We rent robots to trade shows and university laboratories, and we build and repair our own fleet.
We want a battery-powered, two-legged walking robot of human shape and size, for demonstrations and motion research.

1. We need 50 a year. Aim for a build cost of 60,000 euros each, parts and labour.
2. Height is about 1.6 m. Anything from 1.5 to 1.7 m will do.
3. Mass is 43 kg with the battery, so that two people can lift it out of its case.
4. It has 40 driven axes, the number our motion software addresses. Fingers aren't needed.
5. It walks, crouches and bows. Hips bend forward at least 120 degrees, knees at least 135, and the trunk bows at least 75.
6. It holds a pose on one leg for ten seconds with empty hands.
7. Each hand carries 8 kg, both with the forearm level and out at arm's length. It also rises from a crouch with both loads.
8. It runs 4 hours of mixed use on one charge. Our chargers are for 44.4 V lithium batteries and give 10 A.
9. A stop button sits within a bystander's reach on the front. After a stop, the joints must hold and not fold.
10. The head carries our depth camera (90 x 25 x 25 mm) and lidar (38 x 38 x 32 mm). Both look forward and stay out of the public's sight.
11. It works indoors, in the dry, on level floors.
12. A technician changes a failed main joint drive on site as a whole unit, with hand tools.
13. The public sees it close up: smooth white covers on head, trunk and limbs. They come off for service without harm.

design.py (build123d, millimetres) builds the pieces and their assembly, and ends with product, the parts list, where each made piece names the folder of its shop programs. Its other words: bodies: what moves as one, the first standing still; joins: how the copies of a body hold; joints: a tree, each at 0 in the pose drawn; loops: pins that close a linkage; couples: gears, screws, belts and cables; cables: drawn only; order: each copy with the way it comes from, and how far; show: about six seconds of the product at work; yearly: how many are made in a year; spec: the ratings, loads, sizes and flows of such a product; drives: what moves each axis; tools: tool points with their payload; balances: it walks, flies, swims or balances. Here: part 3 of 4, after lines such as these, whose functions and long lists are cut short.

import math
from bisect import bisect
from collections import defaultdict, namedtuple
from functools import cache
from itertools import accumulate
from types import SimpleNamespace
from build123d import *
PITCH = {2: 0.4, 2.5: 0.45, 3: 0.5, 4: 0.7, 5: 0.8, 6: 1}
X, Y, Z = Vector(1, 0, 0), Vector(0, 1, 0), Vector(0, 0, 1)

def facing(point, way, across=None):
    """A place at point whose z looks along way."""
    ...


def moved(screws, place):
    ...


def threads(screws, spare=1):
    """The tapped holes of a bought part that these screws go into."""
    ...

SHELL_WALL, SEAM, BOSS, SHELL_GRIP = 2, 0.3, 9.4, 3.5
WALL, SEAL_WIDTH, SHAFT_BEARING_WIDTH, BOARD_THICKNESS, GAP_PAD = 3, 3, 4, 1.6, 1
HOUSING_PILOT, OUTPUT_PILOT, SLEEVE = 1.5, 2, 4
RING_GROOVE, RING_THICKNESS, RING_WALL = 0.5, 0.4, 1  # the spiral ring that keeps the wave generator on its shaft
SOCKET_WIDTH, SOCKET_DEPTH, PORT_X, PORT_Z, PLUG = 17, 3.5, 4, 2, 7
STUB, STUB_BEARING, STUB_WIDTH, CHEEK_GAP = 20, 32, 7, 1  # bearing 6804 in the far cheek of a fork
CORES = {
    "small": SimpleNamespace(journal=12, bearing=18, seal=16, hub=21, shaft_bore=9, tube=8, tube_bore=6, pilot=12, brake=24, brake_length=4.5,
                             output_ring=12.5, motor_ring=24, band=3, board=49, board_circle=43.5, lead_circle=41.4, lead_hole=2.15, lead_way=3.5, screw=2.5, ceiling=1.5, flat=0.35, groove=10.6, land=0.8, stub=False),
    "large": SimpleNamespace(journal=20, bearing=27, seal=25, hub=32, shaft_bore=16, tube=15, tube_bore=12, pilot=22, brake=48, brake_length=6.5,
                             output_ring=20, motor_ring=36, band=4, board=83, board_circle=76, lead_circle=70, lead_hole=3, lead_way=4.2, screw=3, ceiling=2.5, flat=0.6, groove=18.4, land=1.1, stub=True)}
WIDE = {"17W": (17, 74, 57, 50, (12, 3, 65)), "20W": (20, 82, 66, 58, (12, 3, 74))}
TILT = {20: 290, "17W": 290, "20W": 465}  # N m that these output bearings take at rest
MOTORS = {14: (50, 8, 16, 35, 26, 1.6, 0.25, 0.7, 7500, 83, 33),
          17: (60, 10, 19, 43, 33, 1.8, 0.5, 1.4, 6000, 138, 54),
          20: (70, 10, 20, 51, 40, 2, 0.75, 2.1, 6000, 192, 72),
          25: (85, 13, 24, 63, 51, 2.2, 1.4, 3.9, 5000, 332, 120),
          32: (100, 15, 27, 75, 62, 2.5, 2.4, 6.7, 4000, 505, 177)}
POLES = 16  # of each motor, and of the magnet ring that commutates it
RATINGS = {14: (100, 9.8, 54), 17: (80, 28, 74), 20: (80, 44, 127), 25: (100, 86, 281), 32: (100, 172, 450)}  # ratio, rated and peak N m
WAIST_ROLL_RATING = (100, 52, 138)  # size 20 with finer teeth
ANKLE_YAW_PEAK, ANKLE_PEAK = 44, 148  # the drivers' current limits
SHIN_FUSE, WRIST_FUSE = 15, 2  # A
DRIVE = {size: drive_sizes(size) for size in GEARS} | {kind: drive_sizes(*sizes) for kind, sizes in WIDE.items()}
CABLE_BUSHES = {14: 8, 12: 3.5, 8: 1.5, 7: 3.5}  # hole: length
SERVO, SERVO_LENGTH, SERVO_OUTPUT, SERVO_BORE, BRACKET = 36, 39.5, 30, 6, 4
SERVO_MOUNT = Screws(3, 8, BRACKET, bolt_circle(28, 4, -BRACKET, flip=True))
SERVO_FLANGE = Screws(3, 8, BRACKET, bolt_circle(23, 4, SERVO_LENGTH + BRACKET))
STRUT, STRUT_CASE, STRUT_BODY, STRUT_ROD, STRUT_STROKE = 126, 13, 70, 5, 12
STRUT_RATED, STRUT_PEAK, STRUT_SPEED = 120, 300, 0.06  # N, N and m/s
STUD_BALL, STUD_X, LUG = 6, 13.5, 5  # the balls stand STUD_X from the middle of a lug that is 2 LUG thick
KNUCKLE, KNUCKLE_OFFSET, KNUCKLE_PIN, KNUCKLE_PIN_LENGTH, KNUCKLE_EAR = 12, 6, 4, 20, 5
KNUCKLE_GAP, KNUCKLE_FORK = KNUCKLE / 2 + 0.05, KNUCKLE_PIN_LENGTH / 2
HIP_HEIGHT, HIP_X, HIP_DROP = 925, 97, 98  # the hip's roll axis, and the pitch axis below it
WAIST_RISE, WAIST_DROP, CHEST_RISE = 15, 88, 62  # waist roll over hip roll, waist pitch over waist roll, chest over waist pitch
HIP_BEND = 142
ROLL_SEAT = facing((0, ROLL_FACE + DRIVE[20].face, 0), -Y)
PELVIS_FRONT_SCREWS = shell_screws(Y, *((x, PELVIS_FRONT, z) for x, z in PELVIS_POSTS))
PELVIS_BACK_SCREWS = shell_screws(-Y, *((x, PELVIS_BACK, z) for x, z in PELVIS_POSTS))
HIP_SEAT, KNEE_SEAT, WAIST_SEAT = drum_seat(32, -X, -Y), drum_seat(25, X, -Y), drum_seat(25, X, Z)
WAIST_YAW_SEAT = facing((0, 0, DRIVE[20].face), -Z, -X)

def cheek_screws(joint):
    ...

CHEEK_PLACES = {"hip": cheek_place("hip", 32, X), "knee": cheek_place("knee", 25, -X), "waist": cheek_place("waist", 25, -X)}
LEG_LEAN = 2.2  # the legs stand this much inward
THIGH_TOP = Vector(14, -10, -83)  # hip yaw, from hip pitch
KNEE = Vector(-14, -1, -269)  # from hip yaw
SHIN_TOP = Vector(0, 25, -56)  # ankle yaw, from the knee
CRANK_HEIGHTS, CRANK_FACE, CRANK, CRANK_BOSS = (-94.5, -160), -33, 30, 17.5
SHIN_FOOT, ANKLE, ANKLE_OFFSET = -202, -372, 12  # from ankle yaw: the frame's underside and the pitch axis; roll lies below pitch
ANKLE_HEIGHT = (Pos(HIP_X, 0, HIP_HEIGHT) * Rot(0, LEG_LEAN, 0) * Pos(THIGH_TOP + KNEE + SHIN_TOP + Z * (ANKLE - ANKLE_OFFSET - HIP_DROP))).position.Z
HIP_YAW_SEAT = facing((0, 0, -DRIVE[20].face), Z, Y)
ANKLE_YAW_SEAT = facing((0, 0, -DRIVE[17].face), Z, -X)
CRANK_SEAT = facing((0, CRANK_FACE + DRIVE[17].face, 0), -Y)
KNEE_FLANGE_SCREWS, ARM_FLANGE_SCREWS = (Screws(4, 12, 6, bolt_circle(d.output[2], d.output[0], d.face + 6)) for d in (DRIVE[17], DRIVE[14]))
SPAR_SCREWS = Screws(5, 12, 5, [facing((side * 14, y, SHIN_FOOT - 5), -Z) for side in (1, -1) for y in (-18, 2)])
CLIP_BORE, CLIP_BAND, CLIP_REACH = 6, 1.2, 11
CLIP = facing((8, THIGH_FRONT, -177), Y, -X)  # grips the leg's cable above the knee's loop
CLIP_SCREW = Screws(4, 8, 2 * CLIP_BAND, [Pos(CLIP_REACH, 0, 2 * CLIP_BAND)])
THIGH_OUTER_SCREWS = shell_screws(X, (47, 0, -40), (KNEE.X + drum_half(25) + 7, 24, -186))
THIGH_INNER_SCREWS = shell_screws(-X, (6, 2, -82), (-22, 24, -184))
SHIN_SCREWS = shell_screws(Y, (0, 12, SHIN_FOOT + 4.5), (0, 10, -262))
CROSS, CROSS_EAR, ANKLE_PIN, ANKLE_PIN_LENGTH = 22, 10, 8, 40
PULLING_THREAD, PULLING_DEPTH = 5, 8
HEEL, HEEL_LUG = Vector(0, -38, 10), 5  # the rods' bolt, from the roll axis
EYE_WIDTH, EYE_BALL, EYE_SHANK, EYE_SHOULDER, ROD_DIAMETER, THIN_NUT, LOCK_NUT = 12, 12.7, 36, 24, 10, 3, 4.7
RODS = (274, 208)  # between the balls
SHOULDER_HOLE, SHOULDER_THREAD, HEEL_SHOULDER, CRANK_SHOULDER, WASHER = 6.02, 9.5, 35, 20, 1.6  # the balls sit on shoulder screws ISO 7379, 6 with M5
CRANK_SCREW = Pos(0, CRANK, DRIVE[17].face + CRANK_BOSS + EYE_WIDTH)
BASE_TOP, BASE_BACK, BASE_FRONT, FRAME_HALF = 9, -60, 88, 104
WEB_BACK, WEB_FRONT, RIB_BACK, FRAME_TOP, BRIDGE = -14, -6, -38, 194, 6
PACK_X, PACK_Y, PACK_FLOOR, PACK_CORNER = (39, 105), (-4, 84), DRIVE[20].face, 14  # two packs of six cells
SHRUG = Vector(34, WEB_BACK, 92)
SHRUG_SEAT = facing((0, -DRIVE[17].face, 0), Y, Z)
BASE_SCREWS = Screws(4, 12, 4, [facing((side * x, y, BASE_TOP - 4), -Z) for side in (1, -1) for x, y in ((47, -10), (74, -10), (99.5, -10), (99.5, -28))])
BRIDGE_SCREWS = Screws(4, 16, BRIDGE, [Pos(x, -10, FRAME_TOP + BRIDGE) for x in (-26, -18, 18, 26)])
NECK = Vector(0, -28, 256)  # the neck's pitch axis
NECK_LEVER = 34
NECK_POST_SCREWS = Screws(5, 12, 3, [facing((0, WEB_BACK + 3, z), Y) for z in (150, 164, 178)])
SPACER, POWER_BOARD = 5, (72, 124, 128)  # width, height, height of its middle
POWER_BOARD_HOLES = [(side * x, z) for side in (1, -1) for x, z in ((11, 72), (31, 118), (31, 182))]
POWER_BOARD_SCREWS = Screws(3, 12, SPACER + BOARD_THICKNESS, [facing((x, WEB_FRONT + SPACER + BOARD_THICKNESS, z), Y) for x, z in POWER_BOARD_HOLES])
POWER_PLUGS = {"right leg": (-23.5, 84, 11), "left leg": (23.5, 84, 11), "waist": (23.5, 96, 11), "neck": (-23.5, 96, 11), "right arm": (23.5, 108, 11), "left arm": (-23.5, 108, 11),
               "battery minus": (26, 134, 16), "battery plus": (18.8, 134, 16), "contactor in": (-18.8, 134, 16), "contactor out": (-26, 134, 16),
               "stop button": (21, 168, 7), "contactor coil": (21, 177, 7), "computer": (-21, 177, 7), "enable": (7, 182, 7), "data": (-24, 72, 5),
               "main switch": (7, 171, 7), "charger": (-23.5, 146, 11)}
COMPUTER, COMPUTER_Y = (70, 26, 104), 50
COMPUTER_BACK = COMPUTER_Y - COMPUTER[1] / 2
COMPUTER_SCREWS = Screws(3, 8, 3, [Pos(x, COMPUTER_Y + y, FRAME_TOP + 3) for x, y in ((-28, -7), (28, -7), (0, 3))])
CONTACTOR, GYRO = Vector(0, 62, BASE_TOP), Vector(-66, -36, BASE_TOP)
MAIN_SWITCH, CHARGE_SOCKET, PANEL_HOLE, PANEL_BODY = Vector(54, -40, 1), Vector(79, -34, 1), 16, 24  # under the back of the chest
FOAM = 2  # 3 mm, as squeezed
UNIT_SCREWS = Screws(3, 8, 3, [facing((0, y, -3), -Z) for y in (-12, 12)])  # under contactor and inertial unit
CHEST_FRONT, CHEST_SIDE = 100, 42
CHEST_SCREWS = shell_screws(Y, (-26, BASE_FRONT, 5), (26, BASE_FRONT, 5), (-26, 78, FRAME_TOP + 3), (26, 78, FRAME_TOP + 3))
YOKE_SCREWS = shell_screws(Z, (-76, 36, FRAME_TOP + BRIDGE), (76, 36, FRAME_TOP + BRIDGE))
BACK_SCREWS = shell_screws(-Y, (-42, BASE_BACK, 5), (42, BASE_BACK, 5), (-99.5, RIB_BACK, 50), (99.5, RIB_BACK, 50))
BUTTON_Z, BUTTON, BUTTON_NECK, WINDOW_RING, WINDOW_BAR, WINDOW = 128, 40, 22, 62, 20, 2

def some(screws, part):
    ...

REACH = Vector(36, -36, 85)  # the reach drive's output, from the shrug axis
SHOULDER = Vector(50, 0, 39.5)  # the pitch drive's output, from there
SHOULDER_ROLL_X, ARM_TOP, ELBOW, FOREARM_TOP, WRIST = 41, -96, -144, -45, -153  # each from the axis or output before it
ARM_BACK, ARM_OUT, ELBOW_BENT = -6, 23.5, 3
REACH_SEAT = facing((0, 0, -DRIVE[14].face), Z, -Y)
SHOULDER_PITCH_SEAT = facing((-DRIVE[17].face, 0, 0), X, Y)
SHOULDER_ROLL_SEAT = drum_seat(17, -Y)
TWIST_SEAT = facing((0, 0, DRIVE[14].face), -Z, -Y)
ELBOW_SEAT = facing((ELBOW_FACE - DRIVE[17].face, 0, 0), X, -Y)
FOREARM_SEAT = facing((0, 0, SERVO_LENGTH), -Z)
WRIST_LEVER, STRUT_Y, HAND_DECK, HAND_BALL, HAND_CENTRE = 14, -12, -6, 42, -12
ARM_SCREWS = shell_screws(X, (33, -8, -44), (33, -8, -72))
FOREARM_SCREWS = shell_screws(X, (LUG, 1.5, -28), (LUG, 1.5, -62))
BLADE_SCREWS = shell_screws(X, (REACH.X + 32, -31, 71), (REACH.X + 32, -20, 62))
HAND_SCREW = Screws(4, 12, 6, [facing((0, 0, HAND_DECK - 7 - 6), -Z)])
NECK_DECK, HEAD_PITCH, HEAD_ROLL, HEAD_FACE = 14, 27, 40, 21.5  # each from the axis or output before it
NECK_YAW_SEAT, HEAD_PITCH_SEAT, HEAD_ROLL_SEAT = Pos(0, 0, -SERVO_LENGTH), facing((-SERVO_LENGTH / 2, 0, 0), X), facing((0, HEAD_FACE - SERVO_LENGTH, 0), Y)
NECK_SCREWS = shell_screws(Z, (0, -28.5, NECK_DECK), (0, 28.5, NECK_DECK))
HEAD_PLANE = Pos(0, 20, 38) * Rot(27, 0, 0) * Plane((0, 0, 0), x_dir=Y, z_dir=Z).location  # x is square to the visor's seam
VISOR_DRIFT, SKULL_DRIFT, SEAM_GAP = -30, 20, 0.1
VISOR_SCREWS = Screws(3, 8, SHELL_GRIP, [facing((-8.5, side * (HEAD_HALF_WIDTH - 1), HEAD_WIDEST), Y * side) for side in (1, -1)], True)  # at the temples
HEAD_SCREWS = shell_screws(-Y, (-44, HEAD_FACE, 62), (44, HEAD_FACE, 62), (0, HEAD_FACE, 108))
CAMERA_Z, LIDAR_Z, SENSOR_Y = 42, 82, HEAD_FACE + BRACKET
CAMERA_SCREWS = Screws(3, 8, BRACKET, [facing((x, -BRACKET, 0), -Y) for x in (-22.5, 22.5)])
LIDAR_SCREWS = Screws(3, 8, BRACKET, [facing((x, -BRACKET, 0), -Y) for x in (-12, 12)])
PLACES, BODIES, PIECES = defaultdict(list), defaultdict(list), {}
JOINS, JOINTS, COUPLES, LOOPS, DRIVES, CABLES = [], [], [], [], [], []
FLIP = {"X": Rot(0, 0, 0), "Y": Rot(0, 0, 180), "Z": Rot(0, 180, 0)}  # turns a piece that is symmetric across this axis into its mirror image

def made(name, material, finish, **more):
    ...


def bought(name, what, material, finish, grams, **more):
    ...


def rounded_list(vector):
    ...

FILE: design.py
class Link:
    """A body and its frame. The left side (side = -1) is the mirror image of the right."""

    def __init__(self, name, frame, side=1):
        self.name, self.frame, self.side = name, frame, side
        BODIES[name]

    def child(self, name, place=Location()):
        return Link(name, self.frame * place, self.side)

    def point(self, point, place=Location()):
        x, y, z = (self.frame * place * Pos(Vector(point))).position
        return rounded_list((self.side * x, y, z))

    def way(self, way, place=Location()):
        x, y, z = (self.frame * place * Pos(Vector(way))).position - (self.frame * place).position
        return [round(v, 7) + 0 for v in (self.side * x, y, z)]

    def put(self, piece, place=Location(), symmetric="X"):
        x, y, z = (self.frame * place).position
        across, up = Vector(self.way(X, place)) * self.side, Vector(self.way(Z, place))
        where = Plane((self.side * x, y, z), x_dir=across, z_dir=up).location
        PLACES[piece].append(where * FLIP[symmetric if self.side < 0 else "X"])
        BODIES[self.name].append(copy := f"{piece}-{len(PLACES[piece])}")
        return copy

    def step(self, copies, way, travel, place=Location()):
        return {"put": [copies] if isinstance(copies, str) else list(copies), "from": self.way(way, place), "travel": travel}

    def path(self, copies, *moves, place=Location()):
        """A step in several straight moves, from the copies' place outward."""
        return {"put": [copies] if isinstance(copies, str) else list(copies), "path": [self.way(move, place) for move in moves]}

    def screw(self, screws, place=Location(), travel=30):
        """Puts a set of screws in, and gives the step of the order."""
        standard = f"{'ISO10642' if screws.sunk else 'ISO4762'} M{screws.m}x{screws.length}"
        name = f"{'Countersunk' if screws.sunk else 'Cap'} screw M{screws.m}x{screws.length}"
        PIECES[name] = {"bought": standard}
        copies, first = [self.put(name, place * seat) for seat in screws.seats], place * screws.seats[0]
        return self.step(copies, Z, travel, first)

    def hinge(self, name, other, place, axis, limits=None, **more):
        """Joins another link to this one; axis is in this link's frame."""
        joint = {"name": name, "type": "hinge", "on": self.name, "moves": other.name, "at": self.point((0, 0, 0), place), "axis": [self.side * v for v in self.way(axis)]}
        JOINTS.append({**joint, **({"range": list(limits)} if limits else {}), **more})


def reducer_label(size, ratio):
    return size if ratio == DRIVE[size].ratio else f"{size}R{ratio}"


for size, (ratio, rated, _) in (*RATINGS.items(), (20, WAIST_ROLL_RATING), *((kind, RATINGS[DRIVE[kind].size]) for kind in WIDE)):
    d, label = DRIVE[size], reducer_label(size, ratio)
    reducer = f"strain wave reducer unit {d.size}, short cup, {ratio} to 1, {rated} N m, with crossed roller bearing" + (f" for a tilt of {TILT[size]} N m" if size in TILT else "")
    race, output, spline, cup, cam = {14: (105, 35, 45, 10, 20), 17: (150, 65, 65, 15, 32), 20: (195, 120, 95, 22, 55), 25: (350, 185, 150, 40, 90), 32: (600, 350, 270, 80, 190),
                                      "17W": (170, 125, 65, 15, 32), "20W": (210, 170, 95, 22, 55)}[size]
    bought(f"Output bearing race {label}", reducer, "bearing steel", "ground steel", race, threads=threads(d.mount_screws))
    bought(f"Output bearing ring {label}", reducer, "bearing steel", "ground steel", output, threads=threads(d.output_screws))
    bought(f"Circular spline {label}", reducer, "cast iron", "blackened steel" if d.size >= 25 else "ground steel", spline, threads=threads(d.housing_screws))
    bought(f"Flexspline {label}", reducer, "alloy steel", "bright steel", cup)
    bought(f"Wave generator {label}", reducer, "bearing steel", "bright steel", cam)
for size in MOTORS:
    d = DRIVE[size]
    motor = f"frameless torque motor {d.stator} x {d.stack}, bore {d.rotor_bore}, {POLES} poles, {d.torque} N m, peak {d.peak_torque} N m, wound for {d.rpm} rpm at 48 V"
    bought(f"Stator {size}", motor, "laminated silicon steel and potted copper", "copper", d.stator_grams)
    bought(f"Rotor {size}", motor, "steel ring with neodymium magnets", "nickel", d.rotor_grams)
    made(f"Rotor shaft {size}", "aluminium 7075-T6", "grey hard anodised aluminium")  # the seal's lip runs on it
    for part in ("Motor housing", "End shield", "Output tube"):
        made(f"{part} {size}", "aluminium 7075-T6", "black anodised aluminium" if part == "Motor housing" and size >= 25 else "aluminium")
    made(f"Drive cap {size}", "aluminium 6061-T6", "black anodised aluminium" if size > 14 else "aluminium")
for family, c in CORES.items():
    large = family == "large"
    bearing = f"ball bearing {6704 if large else 6701}-2RS C3, {c.journal} x {c.bearing} x {SHAFT_BEARING_WIDTH}"
    brake = f"spring-applied tooth brake {c.brake} mm, {8 if large else 2} N m, 48 V {6 if large else 3} W, with a settable slip hub"
    bought(f"Shaft bearing inner {family}", bearing, "bearing steel", "ground steel", 2.2 if large else 1.2)
    bought(f"Shaft bearing outer {family}", bearing, "bearing steel", "ground steel", 3.7 if large else 1.9)
    bought(f"Shaft seal {family}", f"rotary shaft seal {c.journal} x {c.seal} x {SEAL_WIDTH}, nbr", "rubber NBR", "black rubber", 1.2 if large else 0.6)
    bought(f"Retaining ring {family}", f"spiral retaining ring for a shaft of {c.journal - 1}, groove {c.groove} x {RING_GROOVE}", "spring steel", "blackened steel", 0.2 if large else 0.1, flexible=True)
    bought(f"Tube sleeve {family}", f"PTFE sleeve bearing {c.tube} x {c.shaft_bore} x {SLEEVE}", "PTFE", "white plastic", 0.2 if large else 0.1)
    bought(f"Brake coil {family}", brake, "mild steel S235", "zinc steel", 70 if large else 10)
    bought(f"Brake disc {family}", brake, "alloy steel", "blackened steel", 15 if large else 3)
    bought(f"Motor magnet ring {family}", f"magnet ring {c.motor_ring} mm with {POLES} poles, for an angle sensor", "neodymium on aluminium", "black", 5.4 if large else 2.7)
    bought(f"Output magnet ring {family}", f"two-pole magnet ring {c.output_ring} mm, magnetised across, for an angle sensor", "neodymium", "black", 1.2 if large else 0.7)
    bought(f"Drive socket {family}", f"keyed twin socket on leads, 2 power and 4 signal contacts each, 60 V {60 if large else 30} A", "PA6-GF30", "black plastic", 1)
    bought(f"Drive plug {family}", f"keyed, latching right-angle plug, 2 power and 4 signal contacts, 60 V {60 if large else 30} A", "PA6-GF30", "black plastic", 0.8)
    made(f"Driver board {family}", "FR4", "green")
    made(f"Insulator {family}", "silicone", "grey rubber")
for amperes in (SHIN_FUSE, WRIST_FUSE):
    bought(f"Fused plug {amperes} A", f"keyed, latching right-angle plug, 2 power and 4 signal contacts, 60 V, with a slow {amperes} A fuse in its hood", "PA6-GF30", "black plastic", 0.9)


def turned(axis, angle):
    return Location((0, 0, 0), tuple(axis), angle)


def drive(name, size, parent, child, centre, seat, axis, limits, plug, pose=0, reverse=False, rating=None, fuse=(0, 0)):
    """Builds a drive and its joint at centre, and gives the link named child that it turns. pose is the angle as drawn.
    The housing sits at seat in the parent, or with reverse in the child, and its socket looks along plug. fit builds it aside and screws it in; flange is its output's screws.
    fuse is the port whose plug guards a thinner lead, and its amperes."""
    d, family = DRIVE[size], DRIVE[size].family
    ratio, rated, peak = rating or RATINGS[d.size]
    gear, size = reducer_label(size, ratio), d.size
    stays, link = parent.child(parent.name, Pos(centre)), parent.child(child, Pos(centre) * turned(axis, pose))
    case, output = (link, stays) if reverse else (stays, link)
    fixed, spinning, turning = case.child(case.name, seat), case.child(f"{name} rotor", seat), output.child(output.name, seat)
    front, rear, hub, board = Pos(0, 0, d.split - WALL), Pos(0, 0, d.winding_back + 2 - SHAFT_BEARING_WIDTH), Pos(0, 0, d.winding_back + 2), Pos(0, 0, d.board)
    toward = (seat.inverse() * Pos(seat.position + Vector(plug))).position
    clocked = fixed.child(fixed.name, Rot(0, 0, math.degrees(math.atan2(toward.X, -toward.Y))))
    race, spline, housing, stator = map(fixed.put, (f"Output bearing race {gear}", f"Circular spline {gear}", f"Motor housing {size}", f"Stator {size}"))
    shield, cap = clocked.put(f"End shield {size}"), clocked.put(f"Drive cap {size}")
    output_ring, cup, tube = map(turning.put, (f"Output bearing ring {gear}", f"Flexspline {gear}", f"Output tube {size}"))
    cam, shaft, rotor = map(spinning.put, (f"Wave generator {gear}", f"Rotor shaft {size}", f"Rotor {size}"))
    sleeve, keeper = spinning.put(f"Tube sleeve {family}", Pos(0, 0, d.winding_back - 5)), spinning.put(f"Retaining ring {family}", Pos(0, 0, d.cam_front))
    outers = [fixed.put(f"Shaft bearing outer {family}", place) for place in (front, rear)]
    inners = [spinning.put(f"Shaft bearing inner {family}", place) for place in (front, rear)]
    seal = fixed.put(f"Shaft seal {family}", front * Pos(0, 0, SHAFT_BEARING_WIDTH))
    coil, brake_disc = fixed.put(f"Brake coil {family}", hub), spinning.put(f"Brake disc {family}", hub)
    motor_magnet, output_magnet = spinning.put(f"Motor magnet ring {family}", board), turning.put(f"Output magnet ring {family}", board)
    driver = clocked.put(f"Driver board {family}", board * Pos(0, 0, -BOARD_THICKNESS))
    film = clocked.put(f"Insulator {family}", Pos(0, 0, d.back + d.core.ceiling))
    window = clocked.child(fixed.name, Pos(0, 1.45 - d.outside / 2, d.board))
    socket = window.put(f"Drive socket {family}")
    plugs = [window.put(f"Fused plug {fuse[1]} A" if port == fuse[0] else f"Drive plug {family}", Pos(port * PORT_X, 0, 0)) for port in (-1, 1)]
    JOINS.extend([[stator, housing, "glue"], [rotor, shaft, "glue"], [brake_disc, shaft, "glue"], [coil, shield, "glue"], [motor_magnet, shaft, "glue"], [output_magnet, tube, "glue"], [socket, cap, "glue"], [film, cap, "glue"],
                  [shaft, cam, "press"], [keeper, shaft, "snap"], [shield, housing, "press"], [seal, housing, "press"], [tube, output_ring, "press"], [sleeve, shaft, "press"],
                  [outers[0], housing, "glue"], [outers[1], shield, "press"], *([inner, shaft, "press"] for inner in inners),
                  *([copy, socket, "press"] for copy in plugs)])  # the plugs latch in their ports
    behind, ahead = lambda *copies: fixed.step(copies, -Z, 70), lambda *copies: fixed.step(copies, Z, 80)
    steps = [group(f"{name} shaft", {"put": [shaft]}, ahead(outers[0], inners[0]), behind(sleeve), behind(rotor), behind(brake_disc, coil), behind(outers[1], inners[1])),
             group(f"{name} gear", {"put": [output_ring, race, spline, cup]}, ahead(tube)),
             {"put": [housing]}, behind(seal), behind(f"@{name} shaft"), ahead(cam), ahead(keeper), ahead(f"@{name} gear"), fixed.screw(d.housing_screws, travel=50),
             behind(stator), behind(shield), behind(motor_magnet), behind(output_magnet), behind(driver),
             group(f"{name} cap", {"put": [cap]}, fixed.step(film, Z, 20)), behind(f"@{name} cap"), clocked.screw(d.cap_screws), window.step(socket, -Y, 15)]
    parent.hinge(name, link, Pos(centre), axis, limits and [limit - pose for limit in limits])
    fixed.hinge(f"{name} rotor", spinning, Location(), Z)
    along = sum(a * b for a, b in zip(JOINTS[-1]["axis"], JOINTS[-2]["axis"]))
    COUPLES.append({"follows": f"{name} rotor", "drive": name, "ratio": round(along) * (ratio if reverse else -ratio), "between": [cam, cup], "unit": True})
    if limits:
        DRIVES.append({"joint": name, "by": [stator, rotor], "rated": rated, "peak": peak, "speed": round(6 * d.rpm / ratio), "brake": True})
    link.fit = [{"group": f"{name} drive", "steps": steps}, fixed.step(f"@{name} drive", -Z, 90), fixed.screw(d.mount_screws), window.step(plugs, -Y, 4)]
    link.fixed, link.turning, link.cap, link.sizes, link.window, link.motor = fixed, turning, cap, d, window, [stator, rotor]
    link.flange = lambda screws=d.output_screws, **more: turning.screw(screws, **more)
    return link


def servo(name, parent, child, centre, seat, axis, limits, reverse=False):
    """The same for a bought servo actuator."""
    stays, link = parent.child(parent.name, Pos(centre)), parent.child(child, Pos(centre))
    link.fixed, link.turning = (holder.child(holder.name, seat) for holder in ((link, stays) if reverse else (stays, link)))
    link.unit = [link.fixed.put("Servo case"), link.turning.put("Servo output")]
    parent.hinge(name, link, Pos(centre), axis, limits)
    DRIVES.append({"joint": name, "by": link.unit, "rated": 2.4, "peak": 9, "speed": 360, "brake": True})
    return link


def aimed(start, end, across):
    """A place at start whose z looks at end and whose x lies as near to across as it can."""
    way = (end - start).normalized()
    return Plane(start, x_dir=across - way * across.dot(way), z_dir=way).location


def at(link, point):
    """A point of a link in the right side's coordinates."""
    return (link.frame * Pos(Vector(point))).position


def ball_joint(name, on, moves, point, way, tilt):
    JOINTS.append({"name": name, "type": "ball", "on": on.name, "moves": moves.name, "at": moves.point(point), "axis": moves.way(way), "range": [-tilt, tilt]})


def differential(name, motors, rated, peak, speed, levers, brake=False):
    """Two motors that share a pitch and a roll axis. levers are what one motor moves for each unit of either axis."""
    for axis, other, motor, lever in zip(("pitch", "roll"), ("roll", "pitch"), motors, levers):
        DRIVES.append({"joint": f"{name} {axis}", "with": f"{name} {other}", "by": motor, "rated": round(2 * rated * lever, 1), "peak": round(2 * peak * lever, 1), "speed": round(speed / lever), "brake": brake})


def struts(name, frame, frame_y, frame_z, plate, plate_y, plate_z):
    """Two roller screw actuators side by side from frame to plate: together they pitch it, against each other they roll it."""
    steps, pairs, plate.struts = [], [], []
    for word, side in (("first", 1), ("second", -1)):
        low, high = Vector(side * STUD_X, frame_y, frame_z), Vector(side * STUD_X, plate_y, plate_z)
        case = Link(f"{name} {word} case", aimed(at(frame, low), at(plate, high), at(frame, X) - at(frame, (0, 0, 0))), frame.side)
        rod = case.child(f"{name} {word} rod", Pos(0, 0, (at(plate, high) - at(frame, low)).length - STRUT))
        unit = [case.put("Strut case"), rod.put("Strut rod"), frame.put("Ball stud", facing(low, X * side)), plate.put("Ball stud", facing(high, X * side))]
        ball_joint(f"{name} {word} eye", frame, case, (0, 0, 0), Z, 25)
        JOINTS.append({"name": f"{name} {word} strut", "type": "slide", "on": case.name, "moves": rod.name, "at": case.point((0, 0, STRUT_BODY)), "axis": case.way(Z), "range": [-STRUT_STROKE + 1, STRUT_STROKE - 1]})
        LOOPS.append({"between": [rod.name, plate.name], "type": "ball", "at": plate.point(high), "axis": plate.way(X)})
        pairs.append(unit[:2])
        steps.append(frame.step(unit, X * side, 40))
        plate.struts.append(case)
    differential(name, pairs, STRUT_RATED, STRUT_PEAK, math.degrees(STRUT_SPEED), (abs(plate_y) / 1000, STUD_X / 1000))
    return steps


def knuckle(name, parent, child, centre, up, pitch, roll, fork, piece):
    """The small universal joint between the copy fork and a new link that carries piece; up is 1 where that link lies above."""
    cross = parent.child(f"{name} knuckle", Pos(centre))
    link = cross.child(child, Pos(0, 0, up * KNUCKLE_OFFSET))
    block, link.base = cross.put("Knuckle", Rot(0, 90 + 90 * up, 0)), link.put(piece)
    pins = cross.child(parent.name).put("Knuckle pin", facing(X * -KNUCKLE_FORK, X)), link.put("Knuckle pin", facing(Y * -KNUCKLE_FORK, Y))
    JOINS.extend([[pins[0], fork, "press"], [pins[1], link.base, "press"]])
    parent.hinge(f"{name} pitch", cross, Pos(centre), X, pitch)
    cross.hinge(f"{name} roll", link, Pos(0, 0, up * KNUCKLE_OFFSET), Y, roll)
    link.cross_steps = [cross.step(block, Z * up, 30), cross.step(pins[0], X, 30)]
    link.pin_step = link.step(pins[1], Y, 40)
    return link


def far_side(joint, fork, drum):
    """The far cheek of a fork, with its bearing on the stub of the drum's cap."""
    place = CHEEK_PLACES[joint]
    cheek, outer = fork.put(f"{joint.title()} cheek", place), fork.put("Cheek bearing outer", place)
    inner = drum.fixed.put("Cheek bearing inner", Pos(0, 0, drum.sizes.back - CHEEK_GAP - STUB_WIDTH))
    JOINS.extend([[outer, cheek, "press"], [inner, drum.cap, "press"]])
    return [fork.step([outer, inner], Z, 14, place), fork.step(cheek, Z, 14, place), fork.screw(cheek_screws(joint), place)]


def cable_bush(link, hole, piece, point, way):
    bush = link.put(f"Cable bush {hole}", facing(point, way))
    JOINS.append([bush, piece, "press"])
    return link.step(bush, way, CABLE_BUSHES[hole] + 2)


def stop(link, point, way=None):
    return link.name, Vector(link.point(point)), way and Vector(link.way(way))


def via(link, *points):
    return [stop(link, point) for point in points]


def plug(joint, port, way):
    """Where a lead leaves one of a drive's two plugs."""
    return stop(joint.window, Vector(port * PORT_X, -SOCKET_DEPTH - PLUG / 2, PORT_Z) + way * PLUG / 2, way)


def board_plug(chest, name, aside=0):
    x, z, height = POWER_PLUGS[name]
    return stop(chest, (x + aside, WEB_FRONT + SPACER + BOARD_THICKNESS + height, z), Y)


def side_lead(link, diameter, z, degrees, lean=0):
    """Where a lead leaves the side of a round case, square or leaning along it."""
    way = Vector(math.cos(math.radians(degrees)), math.sin(math.radians(degrees)), 0)
    return stop(link, way * diameter / 2 + Z * z, way + Z * lean)


def through(joint, back, face):
    """Along a drive's bore, from its back to its face."""
    return [stop(joint.fixed, Z * back, Z), stop(joint.turning, Z * face, Z)]


def clipped(thigh):
    return [stop(thigh, CLIP.position + Y * (CLIP_BORE / 2 + CLIP_BAND) + Z * z, -Z) for z in (6, -6)]


def backward(stops):
    return [(name, point, way and -way) for name, point, way in reversed(stops)]


def cable(diameter, start, *stops, finish="black rubber"):
    """A lead from plug to plug. Where a stop gives no direction, the lead halves the angle between its neighbours."""
    stops, points = [start, *stops[:-1], *backward(stops[-1:])], []
    for k, (name, point, way) in enumerate(stops):
        way = way or (point - stops[k - 1][1]).normalized() + (stops[k + 1][1] - point).normalized()
        points.append([name, rounded_list(point), rounded_list(way.normalized())])
    CABLES.append({"d": diameter, "finish": finish, "through": points})


def group(name, *steps):
    return {"group": name, "steps": [{"put": steps[0]["put"]} if "put" in steps[0] else steps[0], *steps[1:]]}


def shell(link, piece, screws, way, travel=70):
    return [link.step(link.put(piece), way, travel), link.screw(screws, travel=travel + 30)]


for name in ("Pelvis frame", "Waist ring", "Waist fork", "Waist cheek", "Hip cheek", "Knee cheek", "Shin frame", "Shin spar", "Ankle cross", "Foot", "Chest base", "Chest frame", "Battery bridge",
             "Shoulder mount", "Shoulder bracket", "Arm bracket", "Upper arm", "Elbow bracket", "Forearm spar", "Hand base", "Neck post", "Neck base", "Neck bracket", "Head bracket", "Head frame",
             *(f"{piece} {hand}" for piece in ("Hip ring", "Hip fork", "Thigh spar", "Knee ring", "Girdle link") for hand in ("right", "left"))):
    made(name, "aluminium 7075-T6", "aluminium")
for name in ("Ankle crank", "Ankle rod long", "Ankle rod short"):
    made(name, "aluminium 7075-T6", "dark grey anodised aluminium")
for name in ("Pelvis front shell", "Pelvis back shell", "Shin shell", "Chest shell", "Chest yoke", "Back shell", "Neck shell", "Head shell", "Hand ball",
             *(f"{piece} {hand}" for piece in ("Thigh outer shell", "Thigh inner shell", "Shoulder blade", "Arm shell", "Forearm shell") for hand in ("right", "left"))):
    made(name, "PA12", "white paint")
made("Chest window", "acrylic", "dark grey plastic")
made("Visor", "PC", "black plastic")
made("Visor ring", "PA12", "white plastic")
made("Knuckle", "phosphor bronze", "bronze")
made("Toe pad", "rubber", "dark grey rubber")
made("Heel pad", "rubber", "dark grey rubber")
made("Power board", "FR4", "green")
PIECES.update({"Cheek bearing inner": {"bought": "BEARING 6804"}, "Cheek bearing outer": {"bought": "BEARING 6804"}, "Thin nut": {"bought": "ISO4035 M6"}, "Lock nut": {"bought": "ISO7040 M5"},
               "Washer": {"bought": "ISO7089 M6"}, "Insert": {"bought": "INSERT M3x4"}, "Knuckle pin": {"bought": f"ISO2338 {KNUCKLE_PIN}x{KNUCKLE_PIN_LENGTH}"}})
bought("Ankle pin", f"hardened dowel pin with pulling thread ISO 8735, {ANKLE_PIN} x {ANKLE_PIN_LENGTH}", "bearing steel", "ground steel", 14.4,
       threads=[{"male": False, "d": PULLING_THREAD, "pitch": PITCH[PULLING_THREAD], "from": [0, 0, 0], "to": [0, 0, PULLING_DEPTH]}])
bought("Ankle bush", "flanged composite bush 8 x 10 x 7.5, flange 15", "steel, bronze and PTFE", "tin", 2.3)
for length, grams in ((CRANK_SHOULDER, 8), (HEEL_SHOULDER, 11.4)):
    bought(f"Shoulder screw {length}", f"shoulder screw ISO 7379 6 x {length}, M5, 12.9", "alloy steel", "blackened steel", grams,
           threads=[{"male": True, "d": 5, "pitch": PITCH[5], "from": [0, 0, -length], "to": [0, 0, -length - SHOULDER_THREAD]}])
for hole in CABLE_BUSHES:
    bought(f"Cable bush {hole}", f"nylon cable grommet bush for a {hole} mm hole", "PA6", "black plastic", round(hole ** 2 / 400, 1))
bought("Cable clip", "nylon P-clip 6 mm, 10 wide, M4, black", "PA6", "black plastic", 0.65)
ROD_END = "rod end M6, male, wide ball, bore 6, 6 kN"
bought("Rod end", ROD_END, "zinc steel", "zinc steel", 13.6, threads=[{"male": True, "d": 6, "pitch": 1, "from": [0, 0, 14], "to": [0, 0, EYE_SHANK]}])
bought("Rod end ball", ROD_END, "bearing steel", "chrome", 5.8)
SERVO_NAME = "hollow servo actuator 36 mm with strain wave gear 100 to 1, brake, encoders and driver, 48 V 20 W, 2.4 N m"
bought("Servo case", SERVO_NAME, "aluminium", "black anodised aluminium", 105, threads=threads(SERVO_MOUNT))
bought("Servo output", SERVO_NAME, "alloy steel", "bright steel", 30, threads=threads(SERVO_FLANGE))
STRUT_NAME = "linear servo actuator 13 mm with roller screw, driver and ball studs, stroke 24, 48 V 10 W, 300 N"
bought("Strut case", STRUT_NAME, "aluminium", "aluminium", 34)
bought("Strut rod", STRUT_NAME, "stainless steel 304", "bright steel", 12)
bought("Ball stud", STRUT_NAME, "alloy steel", "bright steel", 1.6, threads=[{"male": True, "d": 3, "pitch": 0.5, "from": [0, 0, LUG - STUD_X], "to": [0, 0, LUG - STUD_X - 4.5]}])
bought("Battery pack", "lithium battery pack 6S 22.2 V 25 Ah with protection board, thermistor and keyed, polarised plug", "lithium cells", "black plastic", 3000)
bought("Computer", "embedded computer with RS422 ports, radio and heat sink, 24 V 25 W", "aluminium", "black anodised aluminium", 260, threads=threads(COMPUTER_SCREWS))
bought("Contactor", "DC contactor 60 V 100 A, coil 48 V 2 W", "PA6-GF30", "black plastic", 130, threads=threads(UNIT_SCREWS))
bought("Inertial unit", "inertial measurement unit, RS422, 24 V 0.5 W", "aluminium", "black anodised aluminium", 25, threads=threads(UNIT_SCREWS))
bought("Depth camera", "stereo depth camera with microphones, USB, 5 V 3.5 W", "aluminium", "dark grey paint", 75, threads=threads(CAMERA_SCREWS))
bought("Lidar", "lidar 38 mm, USB, 5 V 1.5 W", "ABS", "black plastic", 45, threads=threads(LIDAR_SCREWS))
BUTTON_NAME = "latching stop button 40 mm, 22 mm hole, normally closed, 60 V 3 A"
bought("Stop button", BUTTON_NAME, "PC", "white plastic", 40, threads=[{"male": True, "d": BUTTON_NECK, "pitch": 1, "from": [0, 0, 0], "to": [0, 0, -14]}])
bought("Button nut", "panel nut M22 x 1", "PA6", "black plastic", 2, threads=[{"male": False, "d": BUTTON_NECK, "pitch": 1, "from": [0, 0, 0], "to": [0, 0, -4]}])
PANEL_THREAD = {"d": PANEL_HOLE, "pitch": 1, "from": [0, 0, 0]}
bought("Main switch", "latching push switch 16 mm, 60 V 3 A", "stainless steel 304", "bright steel", 14, threads=[{**PANEL_THREAD, "male": True, "to": [0, 0, -14]}])
bought("Charge socket", "keyed panel socket 16 mm, 2 recessed contacts, 60 V 15 A", "zinc", "nickel", 12, threads=[{**PANEL_THREAD, "male": True, "to": [0, 0, -14]}])
bought("Panel nut", "panel nut M16 x 1", "brass", "nickel", 2.8, threads=[{**PANEL_THREAD, "male": False, "to": [0, 0, 3]}])
bought("Battery pad", "self-adhesive EPDM foam pad 25 x 30 x 3", "foam", "black rubber", 0.4)
bought("Spacer", "aluminium spacer 3.2 x 6 x 5", "aluminium", "aluminium", 0.3)


def crank_angle(hub, heel, length, side):
    """The crank's angle about +y, from straight up, at which its rod reaches the heel; side is the way it points."""
    low, high = 60, 150
    for _ in range(40):
        angle = (low + high) / 2
        tip = hub + Vector(side * math.sin(math.radians(angle)), 0, math.cos(math.radians(angle))) * CRANK
        low, high = (angle, high) if (tip - heel).length > length else (low, angle)
    return side * angle

def leg(pelvis, hand):
    """One leg: its links, its steps of assembly and its covers."""
    name = lambda word: f"{hand} {word}"
    hip = drive(name("hip roll"), "20W", pelvis, name("hip"), (HIP_X, 0, 0), ROLL_SEAT, -Y, (-12, 45), X + Z * 0.4, -LEG_LEAN)
    fork = drive(name("hip pitch"), 32, hip, name("hip fork"), (0, 0, -HIP_DROP), HIP_SEAT, X, (-25, HIP_BEND), Z - Y)
    thigh = drive(name("hip yaw"), "20W", fork, name("thigh"), THIGH_TOP, HIP_YAW_SEAT, Z, (-45, 45), X * 0.85 + Y, reverse=True)
    knee = drive(name("knee"), 25, thigh, name("knee ring"), KNEE, KNEE_SEAT, -X, (-10, 155), Y - Z, reverse=True, fuse=(1, SHIN_FUSE))
    shin = drive(name("ankle yaw"), "17W", knee, name("shin"), SHIN_TOP, ANKLE_YAW_SEAT, Z, (-45, 45), Y, reverse=True)
    DRIVES[-1]["peak"] = ANKLE_YAW_PEAK
    cross = shin.child(name("ankle cross"), Pos(0, 0, ANKLE))
    foot = cross.child(name("foot"), Pos(0, 0, -ANKLE_OFFSET) * Rot(0, -LEG_LEAN, 0))
    shin.hinge(name("ankle pitch"), cross, Pos(0, 0, ANKLE), X, (-55, 20))
    cross.hinge(name("ankle roll"), foot, Pos(0, 0, -ANKLE_OFFSET), -Y, (-12 - LEG_LEAN, 12 - LEG_LEAN))
    spar, block, sole = shin.put("Shin spar"), cross.put("Ankle cross"), foot.put("Foot")
    bushes = [(cross.put("Ankle bush", facing(way * CROSS / 2 - Z * drop, way)), way) for way, drop in ((X, 0), (-X, 0), (Y, ANKLE_OFFSET), (-Y, ANKLE_OFFSET))]
    pins = shin.put("Ankle pin", facing((-ANKLE_PIN_LENGTH / 2, 0, ANKLE), X)), foot.put("Ankle pin", facing(Y * -ANKLE_PIN_LENGTH / 2, Y))
    pads = [foot.put(f"{part} pad", Pos(0, 0, -ANKLE_HEIGHT)) for part in ("Toe", "Heel")]
    JOINS.extend([[pins[0], spar, "press"], [pins[1], sole, "press"], *([bush, block, "press"] for bush, _ in bushes), *([rubber, sole, "glue"] for rubber in pads)])
    cranks, rods = [], []
    for word, side, z, length, piece in zip(("upper", "lower"), (-1, 1), CRANK_HEIGHTS, RODS, ("Ankle rod long", "Ankle rod short")):
        eye, behind = HEEL + X * side * (HEEL_LUG + EYE_WIDTH / 2), CRANK_BOSS + EYE_WIDTH / 2
        angle = crank_angle(Vector(0, CRANK_FACE - behind, z), (shin.frame.inverse() * foot.frame * Pos(eye)).position, length, side)
        crank = drive(name(f"{word} crank"), 17, shin, name(f"{word} crank"), (0, 0, z), CRANK_SEAT, Y, None, (X + Z) * side, angle)
        pin = Pos(0, CRANK, DRIVE[17].face + behind)
        top, low = at(crank.turning, pin.position), at(foot, eye)
        rod = Link(name(f"{word} rod"), aimed(top, low, at(shin, Y) - at(shin, (0, 0, 0))), pelvis.side)
        across = (rod.frame.inverse() * foot.frame * Pos(eye + X)).position
        far = facing((0, 0, length), -Z, Vector(across.X, across.Y, 0))
        ends = [[rod.put("Rod end"), crank.turning.put("Rod end ball", pin)], [rod.put("Rod end", far), foot.put("Rod end ball", facing(eye, X))]]
        nuts = [rod.put("Thin nut", place * Pos(0, 0, EYE_SHOULDER)) for place in (Location(), far)]
        ball_joint(name(f"{word} rod end"), crank, rod, (0, 0, 0), X, 18)  # the eye turns freely about its pin, and tips on its ball
        LOOPS.append({"between": [rod.name, foot.name], "type": "ball", "at": foot.point(eye), "axis": foot.way(X)})
        cranks += [*crank.fit, crank.turning.step(crank.turning.put("Ankle crank"), Z, 30), crank.flange()]
        crank.fit[1] = crank.fixed.step(crank.fit[1]["put"], -Z, 70)
        rods += [group(rod.name, {"put": [rod.put(piece)]}, rod.step(nuts[0], -Z, 20), rod.step(ends[0], -Z, 30), rod.step(nuts[1], Z, 20), rod.step(ends[1], Z, 30)),
                 shin.step(f"@{rod.name}", -Y, 60), crank.turning.step(crank.turning.put(f"Shoulder screw {CRANK_SHOULDER}", CRANK_SCREW), Z, 30)]
        shin.cranks = [*getattr(shin, "cranks", []), crank]
    differential(name("ankle"), [crank.motor for crank in shin.cranks], DRIVE[17].rated, ANKLE_PEAK * CRANK / (-2 * HEEL.Y), DRIVE[17].speed,
                 (-HEEL.Y / CRANK, (HEEL_LUG + EYE_WIDTH / 2) / CRANK), brake=True)
    stack = X * (EYE_WIDTH + HEEL_LUG)
    heel_steps = [foot.step(foot.put("Washer", facing(HEEL + stack, X)), X, 15), foot.step(foot.put(f"Shoulder screw {HEEL_SHOULDER}", facing(HEEL + stack + X * WASHER, X)), X, 50),
                  foot.step(foot.put("Lock nut", facing(HEEL - stack, -X)), -X, 15)]
    other = {"right": "left", "left": "right"}[hand]
    for joint in JOINTS:  # the legs part before one of them turns in or swings across
        if joint["name"] in (name("hip roll"), name("hip yaw"), name("ankle yaw")):
            joint["after"] = {f"{other} hip roll": 20}
    thigh.fit[1] = thigh.path(thigh.fit[1]["put"], -Z * 8.5, -X * 90)
    shin.fit[1] = shin.path(shin.fit[1]["put"], -Z * 6.2, Y * 8, -Z * 2.3, Y * 70)
    steps = [hip.path(hip.put(f"Hip ring {hand}", Pos(0, 0, -HIP_DROP)), -Y * 3, -Z * 70), hip.flange(), *fork.fit,
             group(thigh.name, {"put": [thigh.put(f"Thigh spar {hand}")]}, *thigh.fit, thigh.step(fork.put(f"Hip fork {hand}"), Z, 30), thigh.flange(travel=110)),
             fork.path(f"@{thigh.name}", -X * 3, -Z * 160), fork.flange(travel=20), *far_side("hip", fork, fork),
             group(shin.name, {"put": [shin.put("Shin frame")]}, *shin.fit, shin.step(knee.put(f"Knee ring {hand}"), Z, 30), shin.flange(KNEE_FLANGE_SCREWS), *knee.fit, *cranks,
                   shin.step(spar, -Z, 30), shin.screw(SPAR_SCREWS),
                   group(cross.name, {"put": [block]}, *(cross.step(bush, way, 15) for bush, way in bushes)), cross.step(f"@{cross.name}", -Z, 40), cross.step(pins[0], X, 50),
                   foot.step(sole, -Z, 40), foot.step(pins[1], -Y, 70), foot.step(pads, -Z, 10), *rods, *heel_steps),
             knee.path(f"@{shin.name}", -X * 3, -Z * 110), knee.flange(), *far_side("knee", thigh.child(thigh.name, Pos(KNEE)), knee),
             cable_bush(knee.fixed, 14, knee.cap, Z * (knee.sizes.back - CHEEK_GAP - STUB_WIDTH), -Z), thigh.step(thigh.put("Cable clip", CLIP, "Y"), Y, 20), thigh.screw(CLIP_SCREW, CLIP)]
    covers = [*shell(thigh, f"Thigh outer shell {hand}", THIGH_OUTER_SCREWS, X), *shell(thigh, f"Thigh inner shell {hand}", THIGH_INNER_SCREWS, -X, 66), *shell(shin, "Shin shell", SHIN_SCREWS, Y)]
    return SimpleNamespace(**locals())


def arm(chest, hand):
    name = lambda word: f"{hand} {word}"
    girdle = drive(name("shrug"), 17, chest, name("girdle"), SHRUG, SHRUG_SEAT, -Y, (0, 12), X, reverse=True)
    mount = drive(name("reach"), 14, girdle, name("shoulder mount"), REACH, REACH_SEAT, Z, (-15, 15), X + Y * 0.4)
    shoulder = drive(name("shoulder pitch"), 17, mount, name("shoulder"), SHOULDER, SHOULDER_PITCH_SEAT, X, (-45, 170), Z + Y * 0.4, ARM_BACK)
    bracket = drive(name("shoulder roll"), 17, shoulder, name("arm bracket"), (SHOULDER_ROLL_X, 0, 0), SHOULDER_ROLL_SEAT, -Y, (0, 100), Z - X, ARM_OUT)
    upper = drive(name("arm twist"), 14, bracket, name("upper arm"), (0, 0, ARM_TOP), TWIST_SEAT, Z, (-90, 90), Y - X)
    elbow = drive(name("elbow"), 17, upper, name("elbow bracket"), (0, 0, ELBOW), ELBOW_SEAT, X, (0, 135), Z, ELBOW_BENT, fuse=(-1, WRIST_FUSE))
    forearm = servo(name("wrist twist"), elbow, name("forearm"), (0, 0, FOREARM_TOP - SERVO_LENGTH), FOREARM_SEAT, Z, (-90, 90))
    spar = forearm.put("Forearm spar")
    palm = knuckle(name("wrist"), forearm, name("hand"), (0, 0, WRIST), -1, (-25, 25), (-25, 25), spar, "Hand base")
    palm.ball, channel, angle = palm.put("Hand ball"), upper.put("Upper arm", symmetric="Y"), elbow.put("Elbow bracket", symmetric="Y")
    steps = [group(girdle.name, {"put": [girdle.put(f"Girdle link {hand}")]}, *mount.fit, *girdle.fit), girdle.step(f"@{girdle.name}", -Y, 90), girdle.flange(), *shell(girdle, f"Shoulder blade {hand}", BLADE_SCREWS, -Y),
             mount.step(mount.put("Shoulder mount", symmetric="Y"), Z, 30), mount.flange(travel=70),
             *shoulder.fit[:1], shoulder.fixed.path(shoulder.fit[1]["put"], -Z * 8.5, Y * 70), *shoulder.fit[2:], shoulder.step(shoulder.put("Shoulder bracket", symmetric="Z"), X, 30), shoulder.flange(travel=70), *bracket.fit,
             group(bracket.name, {"put": [bracket.put("Arm bracket")]}, *upper.fit, cable_bush(upper.fixed, 8, upper.cap, Z * upper.sizes.back, -Z)), bracket.step(f"@{bracket.name}", -Y, 80), bracket.flange(),
             upper.step(channel, -Z, 30), upper.path(upper.flange(ARM_FLANGE_SCREWS)["put"], -Z * 14, -X * 45), cable_bush(upper, 12, channel, Z * -ARM_FLANGE_SCREWS.grip, -Z), *elbow.fit,
             group(forearm.name, {"put": [angle]}, cable_bush(elbow, 7, angle, Z * (FOREARM_TOP + BRACKET), Z), forearm.step(forearm.unit, -Z, 30), forearm.fixed.screw(SERVO_MOUNT, travel=70),
                   forearm.step(spar, -Z, 30), forearm.turning.screw(SERVO_FLANGE), *palm.cross_steps, palm.step(palm.base, -Z, 30), palm.pin_step,
                   *struts(name("wrist"), forearm, STRUT_Y, WRIST + STRUT, palm, -WRIST_LEVER, KNUCKLE_OFFSET), palm.step(palm.ball, -Z, 40), palm.screw(HAND_SCREW)),
             elbow.step(f"@{forearm.name}", X, 70), elbow.flange()]
    other = {"right": "left", "left": "right"}[hand]
    covers = [*shell(bracket, f"Arm shell {hand}", ARM_SCREWS, X), *shell(forearm, f"Forearm shell {hand}", FOREARM_SCREWS, X, 40),
              *shell(forearm, f"Forearm shell {other}", moved(FOREARM_SCREWS, Pos(0, 2 * FOREARM_SCREWS.seats[0].position.Y, 0) * Rot(0, 0, 180)), -X, 40)]
    return SimpleNamespace(**locals())


def neck_and_head(chest):
    post = chest.put("Neck post", Pos(NECK))
    neck = knuckle("neck", chest, "neck", NECK, 1, (-15, 10), (-8, 8), post, "Neck base")
    turret = servo("neck yaw", neck, "neck bracket", (0, 0, NECK_DECK + SERVO_LENGTH), NECK_YAW_SEAT, Z, (-60, 60))
    nod = servo("head pitch", turret, "head bracket", (0, 0, HEAD_PITCH), HEAD_PITCH_SEAT, X, (-15, 10), reverse=True)
    head = servo("head roll", nod, "head", (0, 0, HEAD_ROLL), HEAD_ROLL_SEAT, Y, (-8, 8))
    skull, visor = head.put("Head shell"), head.put("Visor", HEAD_PLANE * Pos(SEAM_GAP, 0, 0))
    band, inserts = head.put("Visor ring", HEAD_PLANE), [head.put("Insert", HEAD_PLANE * seat * Pos(0, 0, -SHELL_GRIP)) for seat in VISOR_SCREWS.seats]
    JOINS.extend([[visor, band, "glue"], *([insert, band, "press"] for insert in inserts)])  # the inserts are knurled and melted in
    post_steps = [chest.step(post, -Y, 70), chest.screw(NECK_POST_SCREWS), *neck.cross_steps,
                  group("neck", {"put": [neck.base]}, turret.step(turret.unit, Z, 30), turret.fixed.screw(SERVO_MOUNT)), neck.step("@neck", Z, 40), neck.pin_step,
                  *struts("neck", chest, NECK.Y - NECK_LEVER, NECK.Z - STRUT, neck, -NECK_LEVER, -KNUCKLE_OFFSET)]
    camera, lidar = Pos(0, SENSOR_Y, CAMERA_Z), Pos(0, SENSOR_Y, LIDAR_Z)
    steps = [turret.step(turret.put("Neck bracket"), Z, 30), turret.turning.screw(SERVO_FLANGE, travel=50),
             group("head bracket", {"put": [nod.put("Head bracket")]}, nod.step(nod.unit, X, 50), nod.fixed.screw(SERVO_MOUNT), head.step(head.unit, Y, 50), head.fixed.screw(SERVO_MOUNT)),
             nod.step("@head bracket", -X, 60), nod.turning.screw(SERVO_FLANGE), *shell(neck, "Neck shell", NECK_SCREWS, Z, 140),
             group("sensors", {"put": [head.put("Head frame")]}, head.step(head.put("Depth camera", camera), Y, 30), head.screw(CAMERA_SCREWS, camera), head.step(head.put("Lidar", lidar), Y, 30), head.screw(LIDAR_SCREWS, lidar)),
             head.step(skull, Z, 140), head.step("@sensors", Y, 70), head.turning.screw(SERVO_FLANGE, travel=60), head.screw(HEAD_SCREWS, travel=110),
             group("face", {"put": [band]}, *(head.step(insert, Y * side, 10, HEAD_PLANE) for insert, side in zip(inserts, (1, -1))), head.step(visor, X, 30, HEAD_PLANE)), head.step("@face", X, 110, HEAD_PLANE),
             *(head.screw(some(VISOR_SCREWS, slice(k, k + 1)), HEAD_PLANE) for k in (0, 1))]
    return SimpleNamespace(**locals())


pelvis = Link("pelvis", Pos(0, 0, HIP_HEIGHT))
pelvis_frame = pelvis.put("Pelvis frame")
waist = drive("waist roll", 20, pelvis, "waist ring", (0, 0, WAIST_RISE), ROLL_SEAT, Y, (-45, 45), -Z, rating=WAIST_ROLL_RATING)
waist_fork = drive("waist pitch", 25, waist, "waist fork", (0, 0, WAIST_DROP), WAIST_SEAT, X, (-90, 90), Y - Z * 1.2)
chest = drive("waist yaw", 20, waist_fork, "chest", (0, 0, CHEST_RISE), WAIST_YAW_SEAT, Z, (-60, 60), Y, reverse=True)
legs = [leg(Link("pelvis", pelvis.frame, side), hand) for side, hand in ((1, "right"), (-1, "left"))]
arms = [arm(Link("chest", chest.frame, side), hand) for side, hand in ((1, "right"), (-1, "left"))]
top = neck_and_head(chest)
pack_height = (PACK_FLOOR + FRAME_TOP - FOAM) / 2
packs = [chest.put("Battery pack", Pos(0, 0, pack_height) * Rot(0, turn, 0)) for turn in (0, 180)]
chest_shell, window = chest.put("Chest shell"), chest.put("Chest window", facing((0, CHEST_FRONT, 0), -Y))
bridge, foams = chest.put("Battery bridge"), [chest.put("Battery pad", Pos(side * 55, 38, FRAME_TOP)) for side in (1, -1)]
JOINS.extend([[window, chest_shell, "glue"], *([foam, bridge, "glue"] for foam in foams)])
ORDER = [{"put": [pelvis_frame]}, *waist.fit, *legs[0].hip.fit, *legs[1].hip.fit, *legs[0].steps, *legs[1].steps,
         waist.step(waist.put("Waist ring", Pos(0, 0, WAIST_DROP)), -Y, 130), waist.flange(), *waist_fork.fit,
         group("chest", {"put": [chest.put("Chest base")]},
               chest.step([chest.put("Contactor", Pos(CONTACTOR)), chest.put("Inertial unit", Pos(GYRO))], Z, 30), chest.screw(UNIT_SCREWS, Pos(CONTACTOR)), chest.screw(UNIT_SCREWS, Pos(GYRO)),
               chest.step([chest.put("Main switch", facing(MAIN_SWITCH, -Z)), chest.put("Charge socket", facing(CHARGE_SOCKET, -Z))], -Z, 30),
               chest.step([chest.put("Panel nut", Pos(place.X, place.Y, BASE_TOP)) for place in (MAIN_SWITCH, CHARGE_SOCKET)], Z, 25),
               *chest.fit, chest.step(waist_fork.put("Waist fork"), -Z, 30), chest.flange(travel=100), chest.step(chest.put("Chest frame"), Z, 70), chest.screw(BASE_SCREWS)),
         waist_fork.path("@chest", X * 3, Z * 110), waist_fork.flange(), *far_side("waist", waist_fork, waist_fork), *top.post_steps, *arms[0].steps, *arms[1].steps,
         chest.step([chest.put("Spacer", facing((x, WEB_FRONT, z), Y)) for x, z in POWER_BOARD_HOLES], Y, 100),
         chest.step(chest.put("Power board", facing((0, WEB_FRONT + SPACER, POWER_BOARD[2]), Y, -X)), Y, 100), chest.screw(POWER_BOARD_SCREWS, travel=100),
         chest.path(packs, Z * 4, Y * 110),
         group("bridge", {"put": [bridge]}, chest.step(foams, -Z, 10), chest.step(chest.put("Computer"), -Z, 30), chest.screw(COMPUTER_SCREWS)), chest.path("@bridge", Z, Y * 120), chest.screw(BRIDGE_SCREWS, travel=120),
         *shell(chest, "Chest yoke", YOKE_SCREWS, Y, 120), *top.steps,
         group("chest shell", {"put": [chest_shell]}, chest.step(window, Y, 20), chest.step(chest.put("Stop button", facing((0, CHEST_FRONT, BUTTON_Z), Y)), Y, 50),
               chest.step(chest.put("Button nut", facing((0, CHEST_FRONT - WINDOW - 2, BUTTON_Z), Y)), -Y, 70)),
         chest.step("@chest shell", Y, 80), chest.screw(CHEST_SCREWS, travel=40), *shell(chest, "Back shell", BACK_SCREWS, -Y),
         *shell(pelvis, "Pelvis front shell", PELVIS_FRONT_SCREWS, Y, 100), *shell(pelvis, "Pelvis back shell", PELVIS_BACK_SCREWS, -Y),
         *(step for limb in legs + arms for step in limb.covers)]

# ---------------------------------------------------------------- cables
# battery plus
cable(4, stop(chest, (-PACK_X[0], 31, 148), X), *via(chest, (-8, 34, 141), (12, 30, 136)), board_plug(chest, "battery plus"), finish="red rubber")
# battery minus
cable(4, stop(chest, (PACK_X[0], 36, 134), -X - Y), *via(chest, (29, 26, 134)), board_plug(chest, "battery minus"))
# the link between the two packs
cable(4, stop(chest, (-PACK_X[0], 76, 80), X), stop(chest, (PACK_X[0], 76, 80), -X), finish="red rubber")
# right leg
cable(6, board_plug(chest, "right leg"), *via(chest, (-33, 45, -1)), *via(waist_fork, (-53, 0, 0)), *via(waist, (0, 28, 0)), *via(pelvis, (75, 41, 25)),
      plug(legs[0].hip, -1, -Z))
# left leg
cable(6, board_plug(chest, "left leg"), *via(chest, (33, 46, -2)), *via(waist_fork, (54, 0, 0)), *via(waist, (0, 40, 0)), *via(pelvis, (-53, 43, 27)),
      plug(legs[1].hip, -1, -Z))
# waist yaw
cable(5, board_plug(chest, "waist"), plug(chest, 1, -Z))
# waist yaw to waist pitch
cable(5, plug(chest, -1, -X), *via(chest, (-20, 40, 49), (-29, 34, 33), (-27, 43, -3)),
      *via(waist_fork, (-30, 41, 47), (-38, 38, 36), (-53, 28, 23), (-61, 9, 15), (-61, -4, 0)), *via(waist, (-70, -3, 63), (-52, 21, 45)), plug(waist_fork, -1, -Z))
# waist pitch to waist roll
cable(5, plug(waist_fork, 1, -Y), *via(waist, (-21, 48, 31), (7, 25, 2)), *via(pelvis, (4, 22, -20)), plug(waist, 1, -Z))
# to the contactor
cable(4, board_plug(chest, "contactor in"), *via(chest, (-16, 31, 127), (-2, 35, 87)), stop(chest, CONTACTOR + (8, 0, 40), Z), finish="red rubber")
# from the contactor
cable(4, board_plug(chest, "contactor out"), *via(chest, (-24, 31, 126), (-13, 34, 90)), stop(chest, CONTACTOR + (-8, 0, 40), Z), finish="red rubber")
# the computer's 24 V
cable(3, board_plug(chest, "computer"), stop(chest, (-21, COMPUTER_BACK, 177), -Y))
# its enable line
cable(2, board_plug(chest, "enable"), stop(chest, (7, COMPUTER_BACK, 182), -Y))
# its six RS422 rings
cable(3.5, board_plug(chest, "data"), *via(chest, (-16, 42, 76)), stop(chest, (-14, COMPUTER_Y, FRAME_TOP - COMPUTER[2]), -Z))
# right arm
cable(4, board_plug(chest, "right arm"), *via(chest, (18, -5, 207), (22, -46, 184)), *via(arms[0].girdle, (5, -60, 43)), plug(arms[0].girdle, -1, -X))
# left arm
cable(4, board_plug(chest, "left arm"), *via(chest, (-26, 27, 117), (-34, 26, 148), (-23, -11, 209), (-24, -43, 185)), *via(arms[1].girdle, (3, -57, 44)),
      plug(arms[1].girdle, -1, -X))
# stop button
cable(2, board_plug(chest, "stop button", 1.25), *via(chest, (22, 37, 87), (10, 50, 76)), stop(chest, (0, 74, BUTTON_Z - BUTTON_NECK / 2 + 1), -Z))
# back from the stop button
cable(2, board_plug(chest, "stop button", -1.25), *via(chest, (23, 37, 79)), stop(chest, (0, 80, BUTTON_Z - BUTTON_NECK / 2 + 1), -Z), finish="red rubber")
# the contactor's coil
cable(2.5, board_plug(chest, "contactor coil"), *via(chest, (11, 25, 148), (3, 34, 82), (0, 48, 58)), stop(chest, CONTACTOR + (0, -13, 34), Z))
# inertial unit
cable(2, stop(chest, (0, COMPUTER_Y - 8, FRAME_TOP - COMPUTER[2]), -Z), *via(chest, (-5, 38, 78), (-4, -1, 64), (-16, -34, 60)), stop(chest, GYRO + (15, -6, 8), X))
# main switch
cable(3, board_plug(chest, "main switch"), *via(chest, (2, 26, 93), (10, 4, 63), (16, -32, 62)),
      stop(chest, MAIN_SWITCH + Z * (PANEL_BODY - 5) - X * (PANEL_HOLE / 2 - 1), -X))
# charging socket
cable(4, board_plug(chest, "charger"), *via(chest, (-19, 25, 141), (-9, 30, 124), (-11, 18, 71), (-15, -8, 62), (-3, -31, 70), (23, -45, 58)),
      stop(chest, CHARGE_SOCKET + Z * PANEL_BODY, Z), finish="red rubber")
# first neck strut
cable(3, board_plug(chest, "neck"), *via(chest, (-11, 2, 204), (-11, -21, 203)), side_lead(top.neck.struts[1], STRUT_CASE, 20, 45))
# second neck strut
cable(3, side_lead(top.neck.struts[1], STRUT_CASE, 20, 0), side_lead(top.neck.struts[0], STRUT_CASE, 20, 180))
# neck yaw
cable(3, side_lead(top.neck.struts[0], STRUT_CASE, 20, 90), *via(chest, (25, -30, 251)), *via(top.neck, (31, -1, 13)), side_lead(top.turret.fixed, SERVO, 8, 0))
# head pitch
cable(3, side_lead(top.turret.fixed, SERVO, 8, 240), *via(top.neck, (1, -33, 38)), side_lead(top.nod.fixed, SERVO, 8, 240))
# head roll
cable(3, side_lead(top.nod.fixed, SERVO, 8, 180), *via(top.nod, (1, -33, -6), (27, -15, -7)), side_lead(top.head.fixed, SERVO, 8, 0))
# depth camera
cable(3, stop(chest, (14, COMPUTER_BACK, 186), -Y), *via(chest, (19, -12, 251)), *via(top.neck, (16, 17, 60)), *via(top.head, (10, 55, 4)),
      stop(top.head, (30, SENSOR_Y + 12, CAMERA_Z - 12.5), -Z))
# lidar, round the end of the camera
cable(3, stop(chest, (-6, COMPUTER_BACK, 186), -Y), *via(chest, (-14, -6, 252)), *via(top.neck, (-12, 24, 56)), *via(top.head, (-41, 35, 25), (-55, 42, 55), (-22, 52, 61)),
      stop(top.head, (-10, SENSOR_Y + 30, LIDAR_Z - 10), -Z))
for limb in legs:
    # hip roll to hip pitch
    cable(6, plug(limb.hip, 1, -Y), *via(limb.pelvis, (179, -46, 8)), plug(limb.fork, 1, -Y))
    # hip pitch to hip yaw, in a loop outside the hip
    cable(6, plug(limb.fork, -1, -Z), *via(limb.hip, (67, -30, -54), (64, 21, -55), (64, 49, -98)), *via(limb.thigh, (36, 36, 21), (26, 38, 2), (24, 36, -20)), plug(limb.thigh, 1, Z))
    # hip yaw to knee, through the knee
    cable(6, plug(limb.thigh, -1, -Z), *clipped(limb.thigh), *via(limb.thigh, (35, 41, -224), (47, 12, -256)),
          *backward(through(limb.knee, limb.knee.sizes.back - 2, limb.knee.sizes.face)), *via(limb.knee, (-58, 9, -9), (-57, 25, -29)), plug(limb.knee, -1, -Z))
    # knee to ankle yaw
    cable(4, plug(limb.knee, 1, X), *via(limb.knee, (-20, 78, -37)), *via(limb.shin, (-8, 36, -27)), plug(limb.shin, 1, Z))
    # ankle yaw to upper crank
    cable(4, plug(limb.shin, -1, -Z), *via(limb.shin, (-12, 38, -95), (-25, 34, -113)), plug(limb.shin.cranks[0], -1, -Z))
    # upper crank to lower crank
    cable(4, plug(limb.shin.cranks[0], 1, -Z), *via(limb.shin, (-17, 34, -123), (3, 38, -125), (23, 34, -134)), plug(limb.shin.cranks[1], -1, -Z))
